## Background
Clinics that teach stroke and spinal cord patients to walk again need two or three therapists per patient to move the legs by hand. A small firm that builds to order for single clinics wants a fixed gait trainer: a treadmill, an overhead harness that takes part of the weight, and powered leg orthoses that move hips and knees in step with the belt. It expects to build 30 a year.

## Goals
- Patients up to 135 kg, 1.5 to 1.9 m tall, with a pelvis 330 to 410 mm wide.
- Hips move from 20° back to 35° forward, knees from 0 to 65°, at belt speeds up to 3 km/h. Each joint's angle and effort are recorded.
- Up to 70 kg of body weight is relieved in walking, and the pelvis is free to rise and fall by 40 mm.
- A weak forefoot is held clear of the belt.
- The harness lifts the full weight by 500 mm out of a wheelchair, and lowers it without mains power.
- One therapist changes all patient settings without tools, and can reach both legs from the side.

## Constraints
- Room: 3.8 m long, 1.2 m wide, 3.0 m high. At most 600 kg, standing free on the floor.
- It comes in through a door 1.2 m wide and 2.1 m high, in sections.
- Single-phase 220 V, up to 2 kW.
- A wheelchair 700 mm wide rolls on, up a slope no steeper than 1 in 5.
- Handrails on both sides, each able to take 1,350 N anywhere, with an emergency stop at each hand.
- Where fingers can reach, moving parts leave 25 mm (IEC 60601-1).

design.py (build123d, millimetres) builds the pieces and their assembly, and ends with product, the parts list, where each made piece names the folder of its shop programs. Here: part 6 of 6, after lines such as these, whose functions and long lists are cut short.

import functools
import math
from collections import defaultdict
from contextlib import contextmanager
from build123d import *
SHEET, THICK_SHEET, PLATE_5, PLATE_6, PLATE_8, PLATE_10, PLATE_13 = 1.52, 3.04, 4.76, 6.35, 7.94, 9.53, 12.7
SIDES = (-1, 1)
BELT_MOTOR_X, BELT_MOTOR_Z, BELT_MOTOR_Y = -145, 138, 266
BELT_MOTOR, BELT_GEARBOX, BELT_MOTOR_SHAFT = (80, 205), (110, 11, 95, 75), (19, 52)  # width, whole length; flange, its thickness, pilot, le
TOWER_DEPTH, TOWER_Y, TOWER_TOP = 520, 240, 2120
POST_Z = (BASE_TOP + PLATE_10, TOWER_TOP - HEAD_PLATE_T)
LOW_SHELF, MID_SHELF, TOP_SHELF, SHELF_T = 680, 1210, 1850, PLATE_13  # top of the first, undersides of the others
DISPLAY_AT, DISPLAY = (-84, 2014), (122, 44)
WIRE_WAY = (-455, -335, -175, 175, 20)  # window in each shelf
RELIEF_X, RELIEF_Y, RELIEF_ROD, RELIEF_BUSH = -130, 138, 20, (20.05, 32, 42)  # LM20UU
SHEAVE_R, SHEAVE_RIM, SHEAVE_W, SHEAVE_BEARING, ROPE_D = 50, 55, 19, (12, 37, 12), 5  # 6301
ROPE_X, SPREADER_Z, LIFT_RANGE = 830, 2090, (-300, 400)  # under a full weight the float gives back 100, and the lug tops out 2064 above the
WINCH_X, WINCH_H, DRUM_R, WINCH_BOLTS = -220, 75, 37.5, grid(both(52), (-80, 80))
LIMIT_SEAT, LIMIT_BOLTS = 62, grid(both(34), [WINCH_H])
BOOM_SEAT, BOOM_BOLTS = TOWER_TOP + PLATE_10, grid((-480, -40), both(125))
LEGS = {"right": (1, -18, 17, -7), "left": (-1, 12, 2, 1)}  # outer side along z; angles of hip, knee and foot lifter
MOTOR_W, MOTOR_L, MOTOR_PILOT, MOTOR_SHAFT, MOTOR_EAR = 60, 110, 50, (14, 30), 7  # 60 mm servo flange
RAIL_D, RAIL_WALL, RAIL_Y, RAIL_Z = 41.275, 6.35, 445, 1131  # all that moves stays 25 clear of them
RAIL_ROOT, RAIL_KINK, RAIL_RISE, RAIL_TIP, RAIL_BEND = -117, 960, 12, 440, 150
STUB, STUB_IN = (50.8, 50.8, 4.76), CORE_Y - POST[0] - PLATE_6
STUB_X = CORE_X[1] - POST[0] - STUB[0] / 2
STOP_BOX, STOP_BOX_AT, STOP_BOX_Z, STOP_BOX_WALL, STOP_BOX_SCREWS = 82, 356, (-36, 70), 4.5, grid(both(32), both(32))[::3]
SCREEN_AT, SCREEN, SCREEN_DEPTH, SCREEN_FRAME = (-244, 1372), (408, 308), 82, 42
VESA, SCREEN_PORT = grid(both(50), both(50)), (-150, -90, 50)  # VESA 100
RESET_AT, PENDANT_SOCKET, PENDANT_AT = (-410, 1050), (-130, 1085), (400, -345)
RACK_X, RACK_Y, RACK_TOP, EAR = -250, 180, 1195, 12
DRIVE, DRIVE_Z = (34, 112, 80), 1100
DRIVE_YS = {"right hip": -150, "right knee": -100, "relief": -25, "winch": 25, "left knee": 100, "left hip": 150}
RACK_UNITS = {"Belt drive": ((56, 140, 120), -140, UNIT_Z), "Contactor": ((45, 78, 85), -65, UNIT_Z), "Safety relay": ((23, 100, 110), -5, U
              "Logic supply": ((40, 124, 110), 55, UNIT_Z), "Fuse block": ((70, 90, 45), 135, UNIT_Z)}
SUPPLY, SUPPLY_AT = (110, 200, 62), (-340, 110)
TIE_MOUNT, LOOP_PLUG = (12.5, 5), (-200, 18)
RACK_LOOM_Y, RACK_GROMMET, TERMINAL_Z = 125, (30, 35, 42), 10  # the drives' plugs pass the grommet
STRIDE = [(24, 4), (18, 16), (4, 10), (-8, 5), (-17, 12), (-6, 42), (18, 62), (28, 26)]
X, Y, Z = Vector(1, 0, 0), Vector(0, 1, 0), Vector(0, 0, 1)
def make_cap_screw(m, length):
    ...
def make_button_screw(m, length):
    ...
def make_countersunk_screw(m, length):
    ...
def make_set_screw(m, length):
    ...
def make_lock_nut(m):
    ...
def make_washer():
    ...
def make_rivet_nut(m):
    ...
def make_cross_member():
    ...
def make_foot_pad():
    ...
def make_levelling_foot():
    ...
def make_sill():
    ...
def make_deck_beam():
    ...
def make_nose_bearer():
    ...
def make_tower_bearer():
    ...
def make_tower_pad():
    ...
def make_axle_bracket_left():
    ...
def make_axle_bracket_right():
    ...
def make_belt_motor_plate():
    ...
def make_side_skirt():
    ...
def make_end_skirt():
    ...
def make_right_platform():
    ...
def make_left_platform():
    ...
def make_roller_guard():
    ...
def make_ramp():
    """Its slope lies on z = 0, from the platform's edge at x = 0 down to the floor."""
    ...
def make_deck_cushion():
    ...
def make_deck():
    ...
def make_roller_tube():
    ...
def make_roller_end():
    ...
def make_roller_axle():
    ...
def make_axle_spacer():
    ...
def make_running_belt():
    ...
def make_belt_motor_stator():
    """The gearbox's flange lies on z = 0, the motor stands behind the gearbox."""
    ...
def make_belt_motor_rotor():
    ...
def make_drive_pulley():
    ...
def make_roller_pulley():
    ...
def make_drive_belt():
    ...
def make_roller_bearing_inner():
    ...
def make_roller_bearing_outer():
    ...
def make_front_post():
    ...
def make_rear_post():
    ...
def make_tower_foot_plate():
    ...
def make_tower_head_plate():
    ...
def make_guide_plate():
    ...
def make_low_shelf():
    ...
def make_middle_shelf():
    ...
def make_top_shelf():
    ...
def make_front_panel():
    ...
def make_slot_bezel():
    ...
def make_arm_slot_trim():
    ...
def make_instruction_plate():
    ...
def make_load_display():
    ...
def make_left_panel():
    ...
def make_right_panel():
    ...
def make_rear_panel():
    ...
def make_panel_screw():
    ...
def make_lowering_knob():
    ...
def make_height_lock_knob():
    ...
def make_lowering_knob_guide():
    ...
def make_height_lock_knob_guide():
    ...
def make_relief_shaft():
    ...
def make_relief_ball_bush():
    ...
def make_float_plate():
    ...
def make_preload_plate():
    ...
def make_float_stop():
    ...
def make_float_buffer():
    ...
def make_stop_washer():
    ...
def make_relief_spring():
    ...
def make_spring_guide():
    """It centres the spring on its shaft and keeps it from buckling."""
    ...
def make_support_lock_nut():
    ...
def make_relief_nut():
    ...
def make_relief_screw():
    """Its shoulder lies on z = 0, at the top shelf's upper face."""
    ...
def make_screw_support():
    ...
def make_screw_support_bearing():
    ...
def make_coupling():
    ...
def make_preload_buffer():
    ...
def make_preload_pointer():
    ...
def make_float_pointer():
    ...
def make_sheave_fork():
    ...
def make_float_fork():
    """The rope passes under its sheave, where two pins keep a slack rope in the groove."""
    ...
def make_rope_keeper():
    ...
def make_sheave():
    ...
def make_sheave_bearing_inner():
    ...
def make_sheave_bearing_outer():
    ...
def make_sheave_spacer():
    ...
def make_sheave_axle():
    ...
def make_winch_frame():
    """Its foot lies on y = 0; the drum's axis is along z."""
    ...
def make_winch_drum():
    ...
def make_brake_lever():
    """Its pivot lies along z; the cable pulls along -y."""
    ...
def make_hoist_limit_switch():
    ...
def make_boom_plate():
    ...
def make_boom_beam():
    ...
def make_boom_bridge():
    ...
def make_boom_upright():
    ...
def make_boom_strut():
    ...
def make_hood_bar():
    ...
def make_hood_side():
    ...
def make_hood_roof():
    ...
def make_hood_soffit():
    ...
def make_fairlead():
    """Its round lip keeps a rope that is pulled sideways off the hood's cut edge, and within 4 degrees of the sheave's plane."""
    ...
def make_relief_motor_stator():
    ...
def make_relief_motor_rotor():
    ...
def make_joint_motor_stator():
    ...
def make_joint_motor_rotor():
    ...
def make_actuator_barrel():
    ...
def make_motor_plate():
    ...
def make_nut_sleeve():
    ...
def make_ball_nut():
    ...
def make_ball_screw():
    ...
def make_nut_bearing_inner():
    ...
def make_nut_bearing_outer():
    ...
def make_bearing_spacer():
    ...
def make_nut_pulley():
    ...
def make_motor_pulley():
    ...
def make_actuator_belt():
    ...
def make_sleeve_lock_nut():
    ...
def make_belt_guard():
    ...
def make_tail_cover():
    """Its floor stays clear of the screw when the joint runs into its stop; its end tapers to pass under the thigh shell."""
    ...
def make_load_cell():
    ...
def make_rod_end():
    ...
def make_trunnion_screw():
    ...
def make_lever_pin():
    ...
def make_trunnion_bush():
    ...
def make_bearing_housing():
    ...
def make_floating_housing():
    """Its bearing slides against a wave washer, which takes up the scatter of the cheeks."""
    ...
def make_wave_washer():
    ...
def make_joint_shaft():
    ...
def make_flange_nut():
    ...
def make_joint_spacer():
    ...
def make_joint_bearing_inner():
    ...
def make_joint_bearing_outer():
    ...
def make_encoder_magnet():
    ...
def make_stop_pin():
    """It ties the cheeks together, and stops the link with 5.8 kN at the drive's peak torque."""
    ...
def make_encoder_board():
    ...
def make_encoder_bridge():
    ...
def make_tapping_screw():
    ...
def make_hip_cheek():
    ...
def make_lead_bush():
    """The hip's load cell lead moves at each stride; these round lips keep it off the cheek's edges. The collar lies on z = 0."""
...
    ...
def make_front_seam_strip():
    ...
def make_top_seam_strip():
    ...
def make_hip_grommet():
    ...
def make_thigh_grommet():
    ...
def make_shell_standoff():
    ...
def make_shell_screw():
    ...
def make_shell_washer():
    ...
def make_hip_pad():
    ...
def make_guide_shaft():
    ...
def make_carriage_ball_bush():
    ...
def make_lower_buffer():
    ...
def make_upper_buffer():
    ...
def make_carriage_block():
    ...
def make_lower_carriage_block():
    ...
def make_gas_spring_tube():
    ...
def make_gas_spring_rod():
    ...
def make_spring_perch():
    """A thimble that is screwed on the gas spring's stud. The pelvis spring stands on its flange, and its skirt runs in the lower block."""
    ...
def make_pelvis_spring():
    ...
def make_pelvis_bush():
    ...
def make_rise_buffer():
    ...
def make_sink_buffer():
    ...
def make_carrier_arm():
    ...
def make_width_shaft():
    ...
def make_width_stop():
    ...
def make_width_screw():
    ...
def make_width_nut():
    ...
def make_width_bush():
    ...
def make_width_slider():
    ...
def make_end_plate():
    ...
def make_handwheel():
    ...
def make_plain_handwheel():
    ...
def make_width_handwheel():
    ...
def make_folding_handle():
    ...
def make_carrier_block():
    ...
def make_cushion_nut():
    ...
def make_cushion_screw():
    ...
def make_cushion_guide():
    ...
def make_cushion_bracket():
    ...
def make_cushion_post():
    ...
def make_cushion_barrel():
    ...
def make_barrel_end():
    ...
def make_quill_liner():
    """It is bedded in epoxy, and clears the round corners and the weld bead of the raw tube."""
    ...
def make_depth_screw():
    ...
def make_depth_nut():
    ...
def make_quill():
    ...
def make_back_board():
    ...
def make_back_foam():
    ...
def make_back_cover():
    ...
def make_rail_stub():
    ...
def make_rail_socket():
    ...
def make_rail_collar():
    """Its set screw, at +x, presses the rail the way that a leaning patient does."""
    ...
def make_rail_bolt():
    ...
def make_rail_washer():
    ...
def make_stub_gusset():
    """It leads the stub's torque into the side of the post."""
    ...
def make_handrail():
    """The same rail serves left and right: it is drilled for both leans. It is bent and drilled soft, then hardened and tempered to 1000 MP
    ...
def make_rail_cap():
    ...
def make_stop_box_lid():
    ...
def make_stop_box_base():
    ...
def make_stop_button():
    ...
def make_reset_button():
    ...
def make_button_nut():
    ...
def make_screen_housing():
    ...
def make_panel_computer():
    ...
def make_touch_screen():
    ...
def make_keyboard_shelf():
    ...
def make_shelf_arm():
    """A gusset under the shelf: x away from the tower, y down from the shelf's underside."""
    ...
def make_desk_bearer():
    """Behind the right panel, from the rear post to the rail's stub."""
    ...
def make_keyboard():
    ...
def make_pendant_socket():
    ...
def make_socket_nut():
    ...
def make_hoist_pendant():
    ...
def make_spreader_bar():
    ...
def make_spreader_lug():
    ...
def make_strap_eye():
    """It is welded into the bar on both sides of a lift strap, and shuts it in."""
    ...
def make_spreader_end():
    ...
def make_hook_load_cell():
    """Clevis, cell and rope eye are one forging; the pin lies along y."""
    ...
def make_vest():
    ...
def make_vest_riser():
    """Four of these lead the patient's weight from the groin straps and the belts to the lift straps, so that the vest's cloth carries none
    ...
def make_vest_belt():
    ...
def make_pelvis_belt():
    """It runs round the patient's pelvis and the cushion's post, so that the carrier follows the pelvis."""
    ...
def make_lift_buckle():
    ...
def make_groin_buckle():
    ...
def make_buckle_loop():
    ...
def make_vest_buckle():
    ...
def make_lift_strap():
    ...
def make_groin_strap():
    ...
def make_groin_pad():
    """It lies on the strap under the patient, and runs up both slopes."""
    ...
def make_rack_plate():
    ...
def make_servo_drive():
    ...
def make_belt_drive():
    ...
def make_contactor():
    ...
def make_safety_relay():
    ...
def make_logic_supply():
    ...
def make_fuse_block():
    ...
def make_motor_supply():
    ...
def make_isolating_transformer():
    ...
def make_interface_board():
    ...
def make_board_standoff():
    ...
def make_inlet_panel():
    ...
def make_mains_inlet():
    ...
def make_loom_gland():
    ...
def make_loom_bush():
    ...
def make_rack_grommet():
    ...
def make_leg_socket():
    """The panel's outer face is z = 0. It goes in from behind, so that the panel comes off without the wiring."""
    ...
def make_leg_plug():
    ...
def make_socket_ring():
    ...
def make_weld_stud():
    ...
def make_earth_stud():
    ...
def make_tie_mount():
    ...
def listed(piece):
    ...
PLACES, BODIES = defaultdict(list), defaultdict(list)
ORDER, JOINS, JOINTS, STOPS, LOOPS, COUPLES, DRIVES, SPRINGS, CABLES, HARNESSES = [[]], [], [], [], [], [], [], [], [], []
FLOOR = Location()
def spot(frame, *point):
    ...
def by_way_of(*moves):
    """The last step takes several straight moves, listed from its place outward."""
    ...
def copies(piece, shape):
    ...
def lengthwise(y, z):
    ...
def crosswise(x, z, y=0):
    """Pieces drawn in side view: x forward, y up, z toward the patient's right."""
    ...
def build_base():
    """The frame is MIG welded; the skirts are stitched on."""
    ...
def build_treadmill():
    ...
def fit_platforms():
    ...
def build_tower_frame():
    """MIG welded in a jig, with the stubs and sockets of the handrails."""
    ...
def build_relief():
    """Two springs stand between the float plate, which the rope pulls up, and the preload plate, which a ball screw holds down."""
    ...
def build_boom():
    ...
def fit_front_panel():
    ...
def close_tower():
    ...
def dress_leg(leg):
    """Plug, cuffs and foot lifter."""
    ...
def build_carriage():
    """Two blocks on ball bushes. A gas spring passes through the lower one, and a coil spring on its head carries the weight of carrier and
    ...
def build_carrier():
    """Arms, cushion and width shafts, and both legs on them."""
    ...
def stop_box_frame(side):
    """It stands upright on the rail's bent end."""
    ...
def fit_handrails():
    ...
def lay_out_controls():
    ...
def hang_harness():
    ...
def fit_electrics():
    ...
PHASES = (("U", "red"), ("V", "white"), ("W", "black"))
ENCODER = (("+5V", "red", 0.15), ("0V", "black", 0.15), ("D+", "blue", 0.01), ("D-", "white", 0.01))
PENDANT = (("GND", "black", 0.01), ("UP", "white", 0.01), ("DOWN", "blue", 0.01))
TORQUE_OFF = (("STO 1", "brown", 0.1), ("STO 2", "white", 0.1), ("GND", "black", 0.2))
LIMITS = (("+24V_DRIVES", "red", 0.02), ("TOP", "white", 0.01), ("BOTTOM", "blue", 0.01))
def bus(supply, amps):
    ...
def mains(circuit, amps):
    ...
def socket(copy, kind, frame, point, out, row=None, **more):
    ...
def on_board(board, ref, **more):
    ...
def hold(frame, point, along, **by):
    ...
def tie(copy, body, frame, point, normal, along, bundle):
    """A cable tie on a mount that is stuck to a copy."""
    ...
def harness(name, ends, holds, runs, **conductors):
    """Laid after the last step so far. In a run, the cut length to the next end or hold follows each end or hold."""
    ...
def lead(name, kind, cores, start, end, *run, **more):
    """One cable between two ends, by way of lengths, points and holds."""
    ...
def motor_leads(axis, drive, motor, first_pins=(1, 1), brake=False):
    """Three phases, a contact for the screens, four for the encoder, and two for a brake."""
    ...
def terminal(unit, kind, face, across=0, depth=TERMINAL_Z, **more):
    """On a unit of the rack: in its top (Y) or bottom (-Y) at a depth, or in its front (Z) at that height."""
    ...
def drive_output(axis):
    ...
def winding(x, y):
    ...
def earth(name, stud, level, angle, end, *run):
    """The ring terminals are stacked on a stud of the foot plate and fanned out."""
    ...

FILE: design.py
def wire_power():
    def at_supply(x, y):
        return socket("Motor supply-1", "ferrule", Pos(*SUPPLY_AT, POST_Z[0] + SUPPLY[2]), (x, y), Z, Y)

    def rising(y, z=LOW_SHELF + 14):
        return tie("Rack plate-1", "frame", FLOOR, (RACK_X, y, z), -X, Z, 2 * (TERMINAL_Z - TIE_MOUNT[1]))

    def from_below(name, kind, cores, start, unit, across, to_tie, from_tie):
        end = terminal(unit, "ferrule", -Y, across)
        lead(name, kind, cores, start, end, to_tie, rising(end["at"][1]), from_tie)

    earth("supply", "units", 0, 110, at_supply(-85, 0), 125)
    earth("logic", "units", 1, -5, terminal("Logic supply", "ferrule", -Y, depth=90), 600)
    earth("belt", "units", 2, 75, terminal("Belt drive", "ferrule", -Y, depth=105), 590, (-430, 40, 400))
    from_below("logic mains", "2x1.5 cable", mains("logic", 0.7), winding(55, 45), "Logic supply", 8, 420, 50)
    from_below("contactor feed", "2x1.5 cable", mains("isolated", 8.3), winding(60, 0), "Contactor", 8, 410, 75)
    # The contactor is fed from below; both of its loads leave from the top.
    lead("motor supply mains", "2x1.5 cable", mains("switched", 5), at_supply(85, -35), terminal("Contactor", "ferrule", Y, -8, depth=40), 480, rising(-100), 265, (RACK_X - 12, -100, 860))
    lead("belt drive mains", "2x1.5 cable", mains("switched", 3.3), terminal("Contactor", "ferrule", Y, depth=65), terminal("Belt drive", "pluggable 5.08 2", Y, depth=95), 145)
    from_below("48 V feed", "2x4 cable", (("+48V", "red", 21), ("0V", "black", 21)), at_supply(85, 25), "Fuse block", 0, 435, 67)
    axes, front = list(DRIVE_YS)[::-1], RACK_X - DRIVE[2] - 45
    forks = {f"at {axis}": hold(FLOOR, (front, DRIVE_YS[axis] + 25, DRIVE_Z - 30), Y) for axis in axes[:-1]}
    trunk = [stage for stretch in zip(forks, (52, 80, 52, 80, 95)) for stage in stretch]
    harness("48 V drives", {"fuses": terminal("Fuse block", "ferrule", Z, pitch=5), **{axis: terminal(axis, "pluggable 5.08 2", Z, depth=-30, keyed="all alike") for axis in axes}}, forks,
            [{"via": ["fuses", 310, (front, 200, 980), *trunk, axes[-1]], "cover": "ties"}, *[[fork, 46, axis] for fork, axis in zip(forks, axes)]],
            wires=[[f"{net} {axis}", f"fuses.{2 * k + pin}", f"{axis}.{pin}", f"1.5 mm2 {colour}", 3.5] for k, axis in enumerate(axes) for pin, net, colour in ((1, "+48V", "red"), (2, "0V", "black"))])
    lead("24 V feed", "2x0.75 cable", (("VIN", "red", 4), ("GND", "black", 4)), terminal("Logic supply", "ferrule", Y, depth=80), on_board("Interface board-1", "J1"), 80)
    belt = [(f"belt {phase}", f"{colour} 0.75 mm2", 4) for phase, colour in PHASES] + [("PE", "green-yellow 0.75 mm2", 0)] + [(f"belt encoder {net}", *rest) for net, *rest in ENCODER]
    lead("belt motor", "8x0.25 screened hybrid servo cable", belt, socket("Belt motor stator-1", "M17 8", FLOOR, (BELT_MOTOR_X, 130, BELT_MOTOR_Z + BELT_MOTOR[0] / 2), Z, X),
         terminal("Belt drive", "pluggable 5.08 8", -Y, depth=40), 645, (-290, -135, 620))


def on_rack_edge(side, z):
    return tie("Rack plate-1", "frame", FLOOR, (RACK_X, side * (RACK_Y - 10), z), -X, Y, 5)


def wire_stop_buttons():
    """Each channel runs from the relay through the right button and the left one, in series, and back. The two branches are drawn through stubs and handrails."""
    ends, holds = {"relay": terminal("Safety relay", "ferrule", Y, depth=55, pitch=5)}, {"fork": hold(FLOOR, (RACK_X - 55, RACK_UNITS["Safety relay"][1] + 30, 900), Y)}
    runs = [["relay", 50, "fork"]]
    for k, (side, s) in enumerate(zip(LEGS, SIDES), 1):
        box, y = stop_box_frame(s), s * RAIL_Y
        ends[side], holds[f"{side} tie"] = socket(f"Stop button-{k}", "ferrule", box, (0, 0, STOP_BOX_Z[1] - 26), -Z, Y, pitch=4), on_rack_edge(s, 925)
        runs.append({"via": [side, 2050, spot(box, -30, 0, -5), (RAIL_KINK, y, RAIL_Z), (STUB_X + 30, y, RAIL_Z), (STUB_X, s * (RAIL_Y - 30), RAIL_Z), (STUB_X, s * STUB_IN, RAIL_Z),
                             (-170, s * 175, 1060), (RACK_X + 15, s * (RACK_Y + 20), 940), f"{side} tie", 190 - 25 * s, "fork"], "cover": "sleeve"})
    wires = []
    for channel, colours in ((1, ("brown", "grey", "white")), (2, ("blue", "violet", "black"))):
        feed, back = 2 * channel - 1, 2 * channel
        links = ((f"S{channel}1", f"relay.{feed}", f"right.{feed}"), (f"stop link {channel}", f"right.{back}", f"left.{feed}"), (f"S{channel}2", f"left.{back}", f"relay.{back}"))
        wires += [[*link_, f"0.25 mm2 {colour}", 0.05] for link_, colour in zip(links, colours)]
    harness("stop buttons", ends, holds, runs, wires=wires)


def wire_controls():
    board, wall = "Interface board-1", crosswise(0, 0, -TOWER_Y)

    def on_shelf(shelf_, z, y, bundle):
        held = tie(shelf_, "frame", FLOOR, (WIRE_WAY[0], y, z + SHELF_T / 2), X, Z, bundle)
        by_way_of(X * 15, Z * -40, X * -150)
        return held

    def up_the_tower(y, bundle):
        return {"low": on_shelf("Middle shelf-1", MID_SHELF, y, bundle), "high": on_shelf("Top shelf-1", TOP_SHELF, y, bundle)}

    rise = TOP_SHELF - MID_SHELF + 10
    # The relief motor's socket faces the right panel, and a tie keeps its lead 100 beside the rope.
    aside = tie("Top shelf-1", "frame", FLOOR, (RELIEF_X - SHEAVE_R, -105, TOP_SHELF + SHELF_T), Z, X, 9)
    motors = {"relief": (socket("Relief motor stator-1", "Mini-Fit 2x5", FLOOR, (RELIEF_X, -MOTOR_W / 2, TOP_SHELF + 200), -Y, X), {"aside": aside}, [345, (-360, -90, TOP_SHELF + 75), "aside", 240]),
              "winch": (socket("Winch frame-1", "Mini-Fit 2x5", FLOOR, (WINCH_X - 40, 88, BOOM_SEAT + 130), -X, Y), {}, [464, (-350, 44, BOOM_SEAT + 30)])}
    for axis, (motor, ties, run) in motors.items():
        wires, cables = motor_leads(axis, "drive", "motor", brake=True)
        harness(f"{axis} motor", {"drive": drive_output(axis), "motor": motor}, up_the_tower(DRIVE_YS[axis], 9) | ties,
                [{"via": ["drive", 375, (-385, DRIVE_YS[axis], 975), "low", rise, "high", *run, "motor"], "cover": "braid"}], wires=wires, cables=cables)
    last = on_board(board, "J6")
    for unit, run in zip(("Belt drive", *DRIVE_YS), ([215], [460, (-390, -190, 1020), (-300, -190, 1190)], [92], [115], [92], [115], [92])):
        sockets = [terminal(unit, "JST XH 4", *((Z, 0, z) if unit in RACK_UNITS else (Y, 0, z)), keyed="in and out are alike") for z in (25, 60)]
        lead(f"bus to {unit.lower()}", "4x0.25 twisted pairs cable", bus("+24V_DRIVES", 1.4), last, sockets[0], *run)
        last = sockets[1]
    last = terminal("Safety relay", "ferrule", Z, depth=0)
    for unit, run in zip(("Belt drive", *DRIVE_YS), ([185], [400, (-430, -165, 950)], [80], [105], [80], [105], [80])):
        sockets = [terminal(unit, "JST XH 3", Z, depth=z, keyed="in and out are alike") for z in ((-45, -15) if unit in RACK_UNITS else (2, 24))]
        lead(f"torque off to {unit.lower()}", "3x0.14 cable", TORQUE_OFF, last, sockets[0], *run)
        last = sockets[1]
    ties = up_the_tower(55, 4)
    lead("hoist limits", "3x0.14 cable", LIMITS, terminal("winch", "JST PH 3", Z, depth=46), socket("Hoist limit switch-1", "lead", crosswise(WINCH_X, BOOM_SEAT, -LIMIT_SEAT), (-27, WINCH_H, 25), -X),
         160, ties["low"], rise, ties["high"], 462, (-345, -70, BOOM_SEAT))
    port = (SCREEN_AT[0] + SCREEN_PORT[0], SCREEN_AT[1] + SCREEN_PORT[1], SHEET)
    lead("computer", "4x0.5 twisted pairs cable", bus("+24V_PC", 1.9), on_board(board, "J7"), socket("Panel computer-1", "pluggable 3.81 4", wall, port, -Z, X),
         425, (-420, -100, 980), on_shelf("Middle shelf-1", MID_SHELF, -140, 6), 145)
    ties = up_the_tower(0, 5)
    lead("display", "4x0.25 twisted pairs cable", bus("+24V_LOGIC", 0.05), on_board(board, "J8"), socket("Load display-1", "JST XH 4", lengthwise(*DISPLAY_AT), (0, 0, -30), -Z, X),
         380, (-410, 0, 1000), ties["low"], rise, ties["high"], 535, (-330, -80, 2000))
    lead("safety supply", "3x0.5 cable", (("+24V_SAFETY", "red", 0.5), ("GND", "black", 0.5), ("READY", "white", 0.01)), on_board(board, "J10"), terminal("Safety relay", "ferrule", Y, depth=95), 100)
    lead("contactor coil", "4x0.25 cable", [(net, colour, 0.2) for net, colour in (("COIL+", "red"), ("COIL-", "black"), ("MIRROR 1", "white"), ("MIRROR 2", "blue"))],
         terminal("Safety relay", "ferrule", Z, depth=-25), terminal("Contactor", "ferrule", Z, depth=-25), 105)
    lead("reset", "2x0.25 cable", (("RESET 1", "brown", 0.05), ("RESET 2", "white", 0.05)), terminal("Safety relay", "ferrule", Z, depth=25),
         socket("Reset button-1", "ferrule", wall, (*RESET_AT, -26), -Z, X), 360)
    lead("pendant socket", "3x0.14 cable", PENDANT, socket("Pendant socket-1", "solder", wall, (*PENDANT_SOCKET, -14), -Z, X), on_board(board, "J9"),
         230, (RACK_X + 15, -RACK_Y - 20, 965), on_rack_edge(-1, 950), 190)


def assemble():
    build_base()
    build_treadmill()
    build_tower_frame()
    build_carriage()
    build_relief()
    build_boom()
    fit_electrics()
    fit_front_panel()
    build_carrier()
    for leg in LEGS:
        dress_leg(leg)
    fit_handrails()
    close_tower()
    fit_platforms()
    hang_harness()
    lay_out_controls()


def walking():
    """The hoist takes the weight, then two strides: the legs are half a stride apart, the pelvis rises at each step, and the belt keeps pace."""
    wind = 60
    sheave = wind * (DRUM_R + ROPE_D / 2) / SHEAVE_R
    moves = [{"move": {"drum": -wind, "float sheave": -sheave, "head sheave": sheave, "tip sheave": sheave, "relief preload": -40, "pelvis height": 45}, "seconds": 1}]
    for k in range(1, 2 * len(STRIDE) + 1):
        move = {"rear roller": 140 * k, "pelvis float": (-12, 0, 12, 0)[k % 4]}
        for leg, phase in (("right", k + len(STRIDE) // 2), ("left", k)):
            hip, knee = STRIDE[phase % len(STRIDE)]
            move |= {f"{leg} hip": hip - LEGS[leg][1], f"{leg} knee": knee - LEGS[leg][2]}
        moves.append({"move": move, "seconds": 0.35, "steady": True})
    return moves


if __name__ == "__main__":
    assemble()
    assembly = Compound(children=[
        *copies("Cross member", make_cross_member()),  # Cross member
        *copies("Foot pad", make_foot_pad()),  # Foot pad
        *copies("Tower bearer", make_tower_bearer()),  # Tower bearer
        *copies("Tower pad", make_tower_pad()),  # Tower pad
        *copies("Belt motor plate", make_belt_motor_plate()),  # Belt motor plate
        *copies("Deck beam", make_deck_beam()),  # Deck beam
        *copies("Axle bracket left", make_axle_bracket_left()),  # Axle bracket left
        *copies("Axle bracket right", make_axle_bracket_right()),  # Axle bracket right
        *copies("Sill", make_sill()),  # Sill
        *copies("Nose bearer", make_nose_bearer()),  # Nose bearer
        *copies("End skirt", make_end_skirt()),  # End skirt
        *copies("Side skirt", make_side_skirt()),  # Side skirt
        *copies("Levelling foot", make_levelling_foot()),  # Levelling foot
        *copies("Rivet nut M6", make_rivet_nut(6)),  # Rivet nut M6
        *copies("Rivet nut M8", make_rivet_nut(8)),  # Rivet nut M8
        *copies("Belt motor stator", make_belt_motor_stator()),  # Belt motor stator
        *copies("Belt motor rotor", make_belt_motor_rotor()),  # Belt motor rotor
        *copies("Cap screw M8x20", make_cap_screw(8, 20)),  # Cap screw M8x20
        *copies("Drive pulley", make_drive_pulley()),  # Drive pulley
        *copies("Set screw M5x6", make_set_screw(5, 6)),  # Set screw M5x6
        *copies("Deck cushion", make_deck_cushion()),  # Deck cushion
        *copies("Deck", make_deck()),  # Deck
        *copies("Roller tube", make_roller_tube()),  # Roller tube
        *copies("Roller end", make_roller_end()),  # Roller end
        *copies("Roller bearing outer", make_roller_bearing_outer()),  # Roller bearing outer
        *copies("Roller bearing inner", make_roller_bearing_inner()),  # Roller bearing inner
        *copies("Roller pulley", make_roller_pulley()),  # Roller pulley
        *copies("Set screw M5x12", make_set_screw(5, 12)),  # Set screw M5x12
        *copies("Roller axle", make_roller_axle()),  # Roller axle
        *copies("Axle spacer", make_axle_spacer()),  # Axle spacer
        *copies("Running belt", make_running_belt()),  # Running belt
        *copies("Drive belt", make_drive_belt()),  # Drive belt
        *copies("Countersunk screw M8x25", make_countersunk_screw(8, 25)),  # Countersunk screw M8x25
        *copies("Cap screw M8x60", make_cap_screw(8, 60)),  # Cap screw M8x60
        *copies("Tower foot plate", make_tower_foot_plate()),  # Tower foot plate
        *copies("Rear post", make_rear_post()),  # Rear post
        *copies("Front post", make_front_post()),  # Front post
        *copies("Guide plate", make_guide_plate()),  # Guide plate
        *copies("Low shelf", make_low_shelf()),  # Low shelf
        *copies("Rail stub", make_rail_stub()),  # Rail stub
        *copies("Stub gusset", make_stub_gusset()),  # Stub gusset
        *copies("Rail socket", make_rail_socket()),  # Rail socket
        *copies("Rail collar", make_rail_collar()),  # Rail collar
        *copies("Desk bearer", make_desk_bearer()),  # Desk bearer
        *copies("Middle shelf", make_middle_shelf()),  # Middle shelf
        *copies("Top shelf", make_top_shelf()),  # Top shelf
        *copies("Tower head plate", make_tower_head_plate()),  # Tower head plate
        *copies("Rivet nut M5", make_rivet_nut(5)),  # Rivet nut M5
        *copies("Cap screw M12x25", make_cap_screw(12, 25)),  # Cap screw M12x25
        *copies("Lower buffer", make_lower_buffer()),  # Lower buffer
        *copies("Upper buffer", make_upper_buffer()),  # Upper buffer
        *copies("Gas spring rod", make_gas_spring_rod()),  # Gas spring rod
        *copies("Gas spring tube", make_gas_spring_tube()),  # Gas spring tube
        *copies("Spring perch", make_spring_perch()),  # Spring perch
        *copies("Pelvis spring", make_pelvis_spring()),  # Pelvis spring
        *copies("Pelvis bush", make_pelvis_bush()),  # Pelvis bush
        *copies("Rise buffer", make_rise_buffer()),  # Rise buffer
        *copies("Sink buffer", make_sink_buffer()),  # Sink buffer
        *copies("Lower carriage block", make_lower_carriage_block()),  # Lower carriage block
        *copies("Carriage ball bush", make_carriage_ball_bush()),  # Carriage ball bush
        *copies("Carriage block", make_carriage_block()),  # Carriage block
        *copies("Guide shaft", make_guide_shaft()),  # Guide shaft
        *copies("Cap screw M10x25", make_cap_screw(10, 25)),  # Cap screw M10x25
        *copies("Float plate", make_float_plate()),  # Float plate
        *copies("Relief ball bush", make_relief_ball_bush()),  # Relief ball bush
        *copies("Float fork", make_float_fork()),  # Float fork
        *copies("Sheave", make_sheave()),  # Sheave
        *copies("Sheave bearing outer", make_sheave_bearing_outer()),  # Sheave bearing outer
        *copies("Sheave bearing inner", make_sheave_bearing_inner()),  # Sheave bearing inner
        *copies("Sheave spacer", make_sheave_spacer()),  # Sheave spacer
        *copies("Sheave axle", make_sheave_axle()),  # Sheave axle
        *copies("Lock nut M10", make_lock_nut(10)),  # Lock nut M10
        *copies("Rope keeper", make_rope_keeper()),  # Rope keeper
        *copies("Float stop", make_float_stop()),  # Float stop
        *copies("Float buffer", make_float_buffer()),  # Float buffer
        *copies("Stop washer", make_stop_washer()),  # Stop washer
        *copies("Preload buffer", make_preload_buffer()),  # Preload buffer
        *copies("Preload plate", make_preload_plate()),  # Preload plate
        *copies("Relief nut", make_relief_nut()),  # Relief nut
        *copies("Relief screw", make_relief_screw()),  # Relief screw
        *copies("Button screw M5x20", make_button_screw(5, 20)),  # Button screw M5x20
        *copies("Spring guide", make_spring_guide()),  # Spring guide
        *copies("Relief spring", make_relief_spring()),  # Relief spring
        *copies("Relief shaft", make_relief_shaft()),  # Relief shaft
        *copies("Screw support", make_screw_support()),  # Screw support
        *copies("Screw support bearing", make_screw_support_bearing()),  # Screw support bearing
        *copies("Cap screw M6x20", make_cap_screw(6, 20)),  # Cap screw M6x20
        *copies("Support lock nut", make_support_lock_nut()),  # Support lock nut
        *copies("Coupling", make_coupling()),  # Coupling
        *copies("Relief motor stator", make_relief_motor_stator()),  # Relief motor stator
        *copies("Relief motor rotor", make_relief_motor_rotor()),  # Relief motor rotor
        *copies("Cap screw M5x14", make_cap_screw(5, 14)),  # Cap screw M5x14
        *copies("Preload pointer", make_preload_pointer()),  # Preload pointer
        *copies("Float pointer", make_float_pointer()),  # Float pointer
        *copies("Boom plate", make_boom_plate()),  # Boom plate
        *copies("Boom upright", make_boom_upright()),  # Boom upright
        *copies("Boom strut", make_boom_strut()),  # Boom strut
        *copies("Boom beam", make_boom_beam()),  # Boom beam
        *copies("Boom bridge", make_boom_bridge()),  # Boom bridge
        *copies("Hood bar", make_hood_bar()),  # Hood bar
        *copies("Sheave fork", make_sheave_fork()),  # Sheave fork
        *copies("Countersunk screw M8x30", make_countersunk_screw(8, 30)),  # Countersunk screw M8x30
        *copies("Winch frame", make_winch_frame()),  # Winch frame
        *copies("Winch drum", make_winch_drum()),  # Winch drum
        *copies("Brake lever", make_brake_lever()),  # Brake lever
        *copies("Hoist limit switch", make_hoist_limit_switch()),  # Hoist limit switch
        *copies("Button screw M5x12", make_button_screw(5, 12)),  # Button screw M5x12
        *copies("Isolating transformer", make_isolating_transformer()),  # Isolating transformer
        *copies("Cap screw M8x100", make_cap_screw(8, 100)),  # Cap screw M8x100
        *copies("Motor supply", make_motor_supply()),  # Motor supply
        *copies("Earth stud", make_earth_stud()),  # Earth stud
        *copies("Rack plate", make_rack_plate()),  # Rack plate
        *copies("Loom gland", make_loom_gland()),  # Loom gland
        *copies("Servo drive", make_servo_drive()),  # Servo drive
        *copies("Belt drive", make_belt_drive()),  # Belt drive
        *copies("Contactor", make_contactor()),  # Contactor
        *copies("Safety relay", make_safety_relay()),  # Safety relay
        *copies("Logic supply", make_logic_supply()),  # Logic supply
        *copies("Fuse block", make_fuse_block()),  # Fuse block
        *copies("Board standoff", make_board_standoff()),  # Board standoff
        *copies("Interface board", make_interface_board()),  # Interface board
        *copies("Cap screw M3x6", make_cap_screw(3, 6)),  # Cap screw M3x6
        *copies("Button screw M6x12", make_button_screw(6, 12)),  # Button screw M6x12
        *copies("Tie mount", make_tie_mount()),  # Tie mount
        *copies("Inlet panel", make_inlet_panel()),  # Inlet panel
        *copies("Weld stud", make_weld_stud()),  # Weld stud
        *copies("Panel screw", make_panel_screw()),  # Panel screw
        *copies("Mains inlet", make_mains_inlet()),  # Mains inlet
        *copies("Front panel", make_front_panel()),  # Front panel
        *copies("Leg socket", make_leg_socket()),  # Leg socket
        *copies("Socket ring", make_socket_ring()),  # Socket ring
        *copies("Leg plug", make_leg_plug()),  # Leg plug
        *copies("Rack grommet", make_rack_grommet()),  # Rack grommet
        *copies("Slot bezel", make_slot_bezel()),  # Slot bezel
        *copies("Arm slot trim", make_arm_slot_trim()),  # Arm slot trim
        *copies("Load display", make_load_display()),  # Load display
        *copies("Instruction plate", make_instruction_plate()),  # Instruction plate
        *copies("Button screw M3x6", make_button_screw(3, 6)),  # Button screw M3x6
        *copies("Carrier arm", make_carrier_arm()),  # Carrier arm
        *copies("Cap screw M8x25", make_cap_screw(8, 25)),  # Cap screw M8x25
        *copies("Carrier block", make_carrier_block()),  # Carrier block
        *copies("Cushion nut", make_cushion_nut()),  # Cushion nut
        *copies("Cushion screw", make_cushion_screw()),  # Cushion screw
        *copies("Cushion bracket", make_cushion_bracket()),  # Cushion bracket
        *copies("Cushion post", make_cushion_post()),  # Cushion post
        *copies("Cushion barrel", make_cushion_barrel()),  # Cushion barrel
        *copies("Barrel end", make_barrel_end()),  # Barrel end
        *copies("Quill liner", make_quill_liner()),  # Quill liner
        *copies("Trunnion bush", make_trunnion_bush()),  # Trunnion bush
        *copies("Cushion guide", make_cushion_guide()),  # Cushion guide
        *copies("End washer", make_end_washer()),  # End washer
        *copies("Plain handwheel", make_plain_handwheel()),  # Plain handwheel
        *copies("Quill", make_quill()),  # Quill
        *copies("Depth nut", make_depth_nut()),  # Depth nut
        *copies("Depth screw", make_depth_screw()),  # Depth screw
        *copies("Set screw M4x5", make_set_screw(4, 5)),  # Set screw M4x5
        *copies("Washer", make_washer()),  # Washer
        *copies("Button screw M5x10", make_button_screw(5, 10)),  # Button screw M5x10
        *copies("Handwheel", make_handwheel()),  # Handwheel
        *copies("Back board", make_back_board()),  # Back board
        *copies("Back foam", make_back_foam()),  # Back foam
        *copies("Back cover", make_back_cover()),  # Back cover
        *copies("Width shaft", make_width_shaft()),  # Width shaft
        *copies("Set screw M6x10", make_set_screw(6, 10)),  # Set screw M6x10
        *copies("Width screw", make_width_screw()),  # Width screw
        *copies("Width stop", make_width_stop()),  # Width stop
        *copies("Width slider", make_width_slider()),  # Width slider
        *copies("Width bush", make_width_bush()),  # Width bush
        *copies("Width nut", make_width_nut()),  # Width nut
        *copies("Loom bush", make_loom_bush()),  # Loom bush
        *copies("Hip cheek", make_hip_cheek()),  # Hip cheek
        *copies("Lead bush", make_lead_bush()),  # Lead bush
        *copies("Actuator barrel", make_actuator_barrel()),  # Actuator barrel
        *copies("Nut bearing outer", make_nut_bearing_outer()),  # Nut bearing outer
        *copies("Nut bearing inner", make_nut_bearing_inner()),  # Nut bearing inner
        *copies("Bearing spacer", make_bearing_spacer()),  # Bearing spacer
        *copies("Nut sleeve", make_nut_sleeve()),  # Nut sleeve
        *copies("Ball nut", make_ball_nut()),  # Ball nut
        *copies("Ball screw", make_ball_screw()),  # Ball screw
        *copies("Button screw M5x16", make_button_screw(5, 16)),  # Button screw M5x16
        *copies("Motor plate", make_motor_plate()),  # Motor plate
        *copies("Joint motor stator", make_joint_motor_stator()),  # Joint motor stator
        *copies("Joint motor rotor", make_joint_motor_rotor()),  # Joint motor rotor
        *copies("Nut pulley", make_nut_pulley()),  # Nut pulley
        *copies("Motor pulley", make_motor_pulley()),  # Motor pulley
        *copies("Sleeve lock nut", make_sleeve_lock_nut()),  # Sleeve lock nut
        *copies("Actuator belt", make_actuator_belt()),  # Actuator belt
        *copies("Belt guard", make_belt_guard()),  # Belt guard
        *copies("Load cell", make_load_cell()),  # Load cell
        *copies("Rod end", make_rod_end()),  # Rod end
        *copies("Tail cover", make_tail_cover()),  # Tail cover
        *copies("Button screw M4x10", make_button_screw(4, 10)),  # Button screw M4x10
        *copies("Thigh bar", make_thigh_bar()),  # Thigh bar
        *copies("Stop pin", make_stop_pin()),  # Stop pin
        *copies("Trunnion screw", make_trunnion_screw()),  # Trunnion screw
        *copies("Joint spacer", make_joint_spacer()),  # Joint spacer
        *copies("Bearing housing", make_bearing_housing()),  # Bearing housing
        *copies("Floating housing", make_floating_housing()),  # Floating housing
        *copies("Wave washer", make_wave_washer()),  # Wave washer
        *copies("Joint bearing outer", make_joint_bearing_outer()),  # Joint bearing outer
        *copies("Joint bearing inner", make_joint_bearing_inner()),  # Joint bearing inner
        *copies("Joint shaft", make_joint_shaft()),  # Joint shaft
        *copies("Encoder magnet", make_encoder_magnet()),  # Encoder magnet
        *copies("Flange nut", make_flange_nut()),  # Flange nut
        *copies("Lever pin", make_lever_pin()),  # Lever pin
        *copies("Lock nut M8", make_lock_nut(8)),  # Lock nut M8
        *copies("Encoder board", make_encoder_board()),  # Encoder board
        *copies("Thigh sleeve", make_thigh_sleeve()),  # Thigh sleeve
        *copies("Sleeve plate", make_sleeve_plate()),  # Sleeve plate
        *copies("Countersunk screw M4x16", make_countersunk_screw(4, 16)),  # Countersunk screw M4x16
        *copies("Knee cheek", make_knee_cheek()),  # Knee cheek
        *copies("Shank bar", make_shank_bar()),  # Shank bar
        *copies("Encoder bridge", make_encoder_bridge()),  # Encoder bridge
        *copies("Cap screw M3x20", make_cap_screw(3, 20)),  # Cap screw M3x20
        *copies("Shank slider", make_shank_slider()),  # Shank slider
        *copies("Shank cover", make_shank_cover()),  # Shank cover
        *copies("Index plunger body", make_index_plunger_body()),  # Index plunger body
        *copies("Index plunger knob", make_index_plunger_knob()),  # Index plunger knob
        *copies("End plate", make_end_plate()),  # End plate
        *copies("Countersunk screw M10x30", make_countersunk_screw(10, 30)),  # Countersunk screw M10x30
        *copies("Width handwheel", make_width_handwheel()),  # Width handwheel
        *copies("Folding handle", make_folding_handle()),  # Folding handle
        *copies("Shell standoff", make_shell_standoff()),  # Shell standoff
        *copies("Hip shell left", make_hip_shell_left()),  # Hip shell left
        *copies("Shell washer", make_shell_washer()),  # Shell washer
        *copies("Shell screw", make_shell_screw()),  # Shell screw
        *copies("Hip pad", make_hip_pad()),  # Hip pad
        *copies("Hip grommet", make_hip_grommet()),  # Hip grommet
        *copies("Right thigh inner shell", make_right_thigh_inner_shell()),  # Right thigh inner shell
        *copies("Front seam strip", make_front_seam_strip()),  # Front seam strip
        *copies("Top seam strip", make_top_seam_strip()),  # Top seam strip
        *copies("Thigh grommet", make_thigh_grommet()),  # Thigh grommet
        *copies("Hip shell right", make_hip_shell_right()),  # Hip shell right
        *copies("Right thigh outer shell", make_right_thigh_outer_shell()),  # Right thigh outer shell
        *copies("Tapping screw", make_tapping_screw()),  # Tapping screw
        *copies("Cuff rod", make_cuff_rod()),  # Cuff rod
        *copies("Thigh rod", make_thigh_rod()),  # Thigh rod
        *copies("Thigh clamp", make_thigh_clamp()),  # Thigh clamp
        *copies("Cap screw M6x45", make_cap_screw(6, 45)),  # Cap screw M6x45
        *copies("Stop key", make_stop_key()),  # Stop key
        *copies("Thigh buffer", make_thigh_buffer()),  # Thigh buffer
        *copies("Cuff clamp", make_cuff_clamp()),  # Cuff clamp
        *copies("Cuff holder", make_cuff_holder()),  # Cuff holder
        *copies("Clamping lever", make_clamping_lever()),  # Clamping lever
        *copies("Thigh cuff", make_thigh_cuff()),  # Thigh cuff
        *copies("Button screw M4x12", make_button_screw(4, 12)),  # Button screw M4x12
        *copies("Thigh liner", make_thigh_liner()),  # Thigh liner
        *copies("Cap screw M5x35", make_cap_screw(5, 35)),  # Cap screw M5x35
        *copies("Thigh strap", make_thigh_strap()),  # Thigh strap
        *copies("Shank cuff", make_shank_cuff()),  # Shank cuff
        *copies("Shank liner", make_shank_liner()),  # Shank liner
        *copies("Shank strap", make_shank_strap()),  # Shank strap
        *copies("Ankle cuff", make_ankle_cuff()),  # Ankle cuff
        *copies("Ankle liner", make_ankle_liner()),  # Ankle liner
        *copies("Ankle strap", make_ankle_strap()),  # Ankle strap
        *copies("Lifter arm", make_lifter_arm()),  # Lifter arm
        *copies("Lifter bar", make_lifter_bar()),  # Lifter bar
        *copies("Button screw M6x25", make_button_screw(6, 25)),  # Button screw M6x25
        *copies("Strap spacer", make_strap_spacer()),  # Strap spacer
        *copies("Lifter cap", make_lifter_cap()),  # Lifter cap
        *copies("Button screw M6x20", make_button_screw(6, 20)),  # Button screw M6x20
        *copies("Lifter strap", make_lifter_strap()),  # Lifter strap
        *copies("Spring anchor", make_spring_anchor()),  # Spring anchor
        *copies("Lifter spring", make_lifter_spring()),  # Lifter spring
        *copies("Foot sling", make_foot_sling()),  # Foot sling
        *copies("Heel strap", make_heel_strap()),  # Heel strap
        *copies("Left thigh inner shell", make_left_thigh_inner_shell()),  # Left thigh inner shell
        *copies("Left thigh outer shell", make_left_thigh_outer_shell()),  # Left thigh outer shell
        *copies("Handrail", make_handrail()),  # Handrail
        *copies("Rail washer", make_rail_washer()),  # Rail washer
        *copies("Rail bolt", make_rail_bolt()),  # Rail bolt
        *copies("Set screw M6x6", make_set_screw(6, 6)),  # Set screw M6x6
        *copies("Stop box lid", make_stop_box_lid()),  # Stop box lid
        *copies("Stop button", make_stop_button()),  # Stop button
        *copies("Button nut", make_button_nut()),  # Button nut
        *copies("Stop box base", make_stop_box_base()),  # Stop box base
        *copies("Rail cap", make_rail_cap()),  # Rail cap
        *copies("Left panel", make_left_panel()),  # Left panel
        *copies("Lowering knob guide", make_lowering_knob_guide()),  # Lowering knob guide
        *copies("Lowering knob", make_lowering_knob()),  # Lowering knob
        *copies("Socket nut", make_socket_nut()),  # Socket nut
        *copies("Height lock knob guide", make_height_lock_knob_guide()),  # Height lock knob guide
        *copies("Height lock knob", make_height_lock_knob()),  # Height lock knob

        *copies("Right panel", make_right_panel()),  # Right panel
        *copies("Screen housing", make_screen_housing()),  # Screen housing
        *copies("Panel computer", make_panel_computer()),  # Panel computer
        *copies("Touch screen", make_touch_screen()),  # Touch screen
        *copies("Reset button", make_reset_button()),  # Reset button
        *copies("Pendant socket", make_pendant_socket()),  # Pendant socket
        *copies("Hood side", make_hood_side()),  # Hood side
        *copies("Hood roof", make_hood_roof()),  # Hood roof
        *copies("Hood soffit", make_hood_soffit()),  # Hood soffit
        *copies("Fairlead", make_fairlead()),  # Fairlead
        *copies("Keyboard shelf", make_keyboard_shelf()),  # Keyboard shelf
        *copies("Shelf arm", make_shelf_arm()),  # Shelf arm
        *copies("Button screw M6x16", make_button_screw(6, 16)),  # Button screw M6x16
        *copies("Rear panel", make_rear_panel()),  # Rear panel
        *copies("Right platform", make_right_platform()),  # Right platform
        *copies("Left platform", make_left_platform()),  # Left platform
        *copies("Ramp", make_ramp()),  # Ramp
        *copies("Roller guard", make_roller_guard()),  # Roller guard
        *copies("Spreader bar", make_spreader_bar()),  # Spreader bar
        *copies("Spreader lug", make_spreader_lug()),  # Spreader lug
        *copies("Spreader end", make_spreader_end()),  # Spreader end
        *copies("Strap eye", make_strap_eye()),  # Strap eye
        *copies("Hook load cell", make_hook_load_cell()),  # Hook load cell
        *copies("Lift strap", make_lift_strap()),  # Lift strap
        *copies("Vest", make_vest()),  # Vest
        *copies("Vest riser", make_vest_riser()),  # Vest riser
        *copies("Lift buckle", make_lift_buckle()),  # Lift buckle
        *copies("Buckle loop", make_buckle_loop()),  # Buckle loop
        *copies("Groin strap", make_groin_strap()),  # Groin strap
        *copies("Groin pad", make_groin_pad()),  # Groin pad
        *copies("Groin buckle", make_groin_buckle()),  # Groin buckle
        *copies("Vest buckle", make_vest_buckle()),  # Vest buckle
        *copies("Pelvis belt", make_pelvis_belt()),  # Pelvis belt
        *copies("Vest belt", make_vest_belt()),  # Vest belt
        *copies("Keyboard", make_keyboard()),  # Keyboard
        *copies("Hoist pendant", make_hoist_pendant()),  # Hoist pendant
    ])
    product = {
        "name": "Gait rehabilitation exoskeleton trainer",
        "yearly": 30,
        "pieces": {piece: listed(piece) for piece in PLACES},
        "bodies": BODIES, "joins": JOINS, "joints": JOINTS, "stops": STOPS, "loops": LOOPS, "couples": COUPLES, "drives": DRIVES, "springs": SPRINGS,
        # 220 V 9 A: inlet with switch, fuses and filter, then the isolating transformer. It feeds the logic supply, and through the contactor the motor supply and the belt drive.
        # 48 V 21 A: motor supply, fuse block (10 A a way), six servo drives. Hip and knee motors with their encoders hang on the legs' plugs, winch and relief motor,
        #     with encoders and brakes, on their own; the belt motor hangs on the belt drive.
        # 24 V 5 A, of which 4 are used: logic supply, interface board (6.3 A fuse). From there, each behind a fuse of its own and with CAN in the same cables: the drives' logic
        #     and the two brakes (1.4 A, fuse 2 A), the computer (1.9 A, fuse 3 A), safety relay, contactor coil and torque-off chain (0.5 A, fuse 1 A), board and display (0.15 A, fuse 0.5 A).
        # 5 V 0.5 A: interface board, to the four encoder boards in the leg harnesses; each reads its joint's magnet and its actuator's load cell.
        # Earth: inlet to the tower's foot plate; from there a lead of its own to each supply, the belt drive (and on to its motor) and each panel of the tower.
        # The load link over the spreader and the keyboard reach the computer by radio.
        # The two stop buttons lie in series in both channels of the safety relay, so either opens both. Two of its contacts feed the torque-off inputs of all seven drives: either one blocks the output stages
        #     at once and cuts the brake outputs, so winch and relief hold. The third drops the contactor ahead of the motor supply and the belt drive.
        # The hoist's limit switch opens the winch drive's limit inputs at both ends of the lift.
        "cables": CABLES, "harnesses": HARNESSES,
        "order": ORDER[0],
        "show": walking(),
        "tools": [{"on": "Spreader bar-1", "at": [ROPE_X, 0, SPREADER_Z], "payload_kg": 135}],
        "carries": [{"on": ["Deck-1"], "newtons": 1350}, {"on": ["Spreader bar-1"], "newtons": 1350}, {"on": ["Handrail-1", "Handrail-2"], "newtons": 1350}],
        "spec": {"grams": 506000, "volts": 220, "watts": 2000},
    }
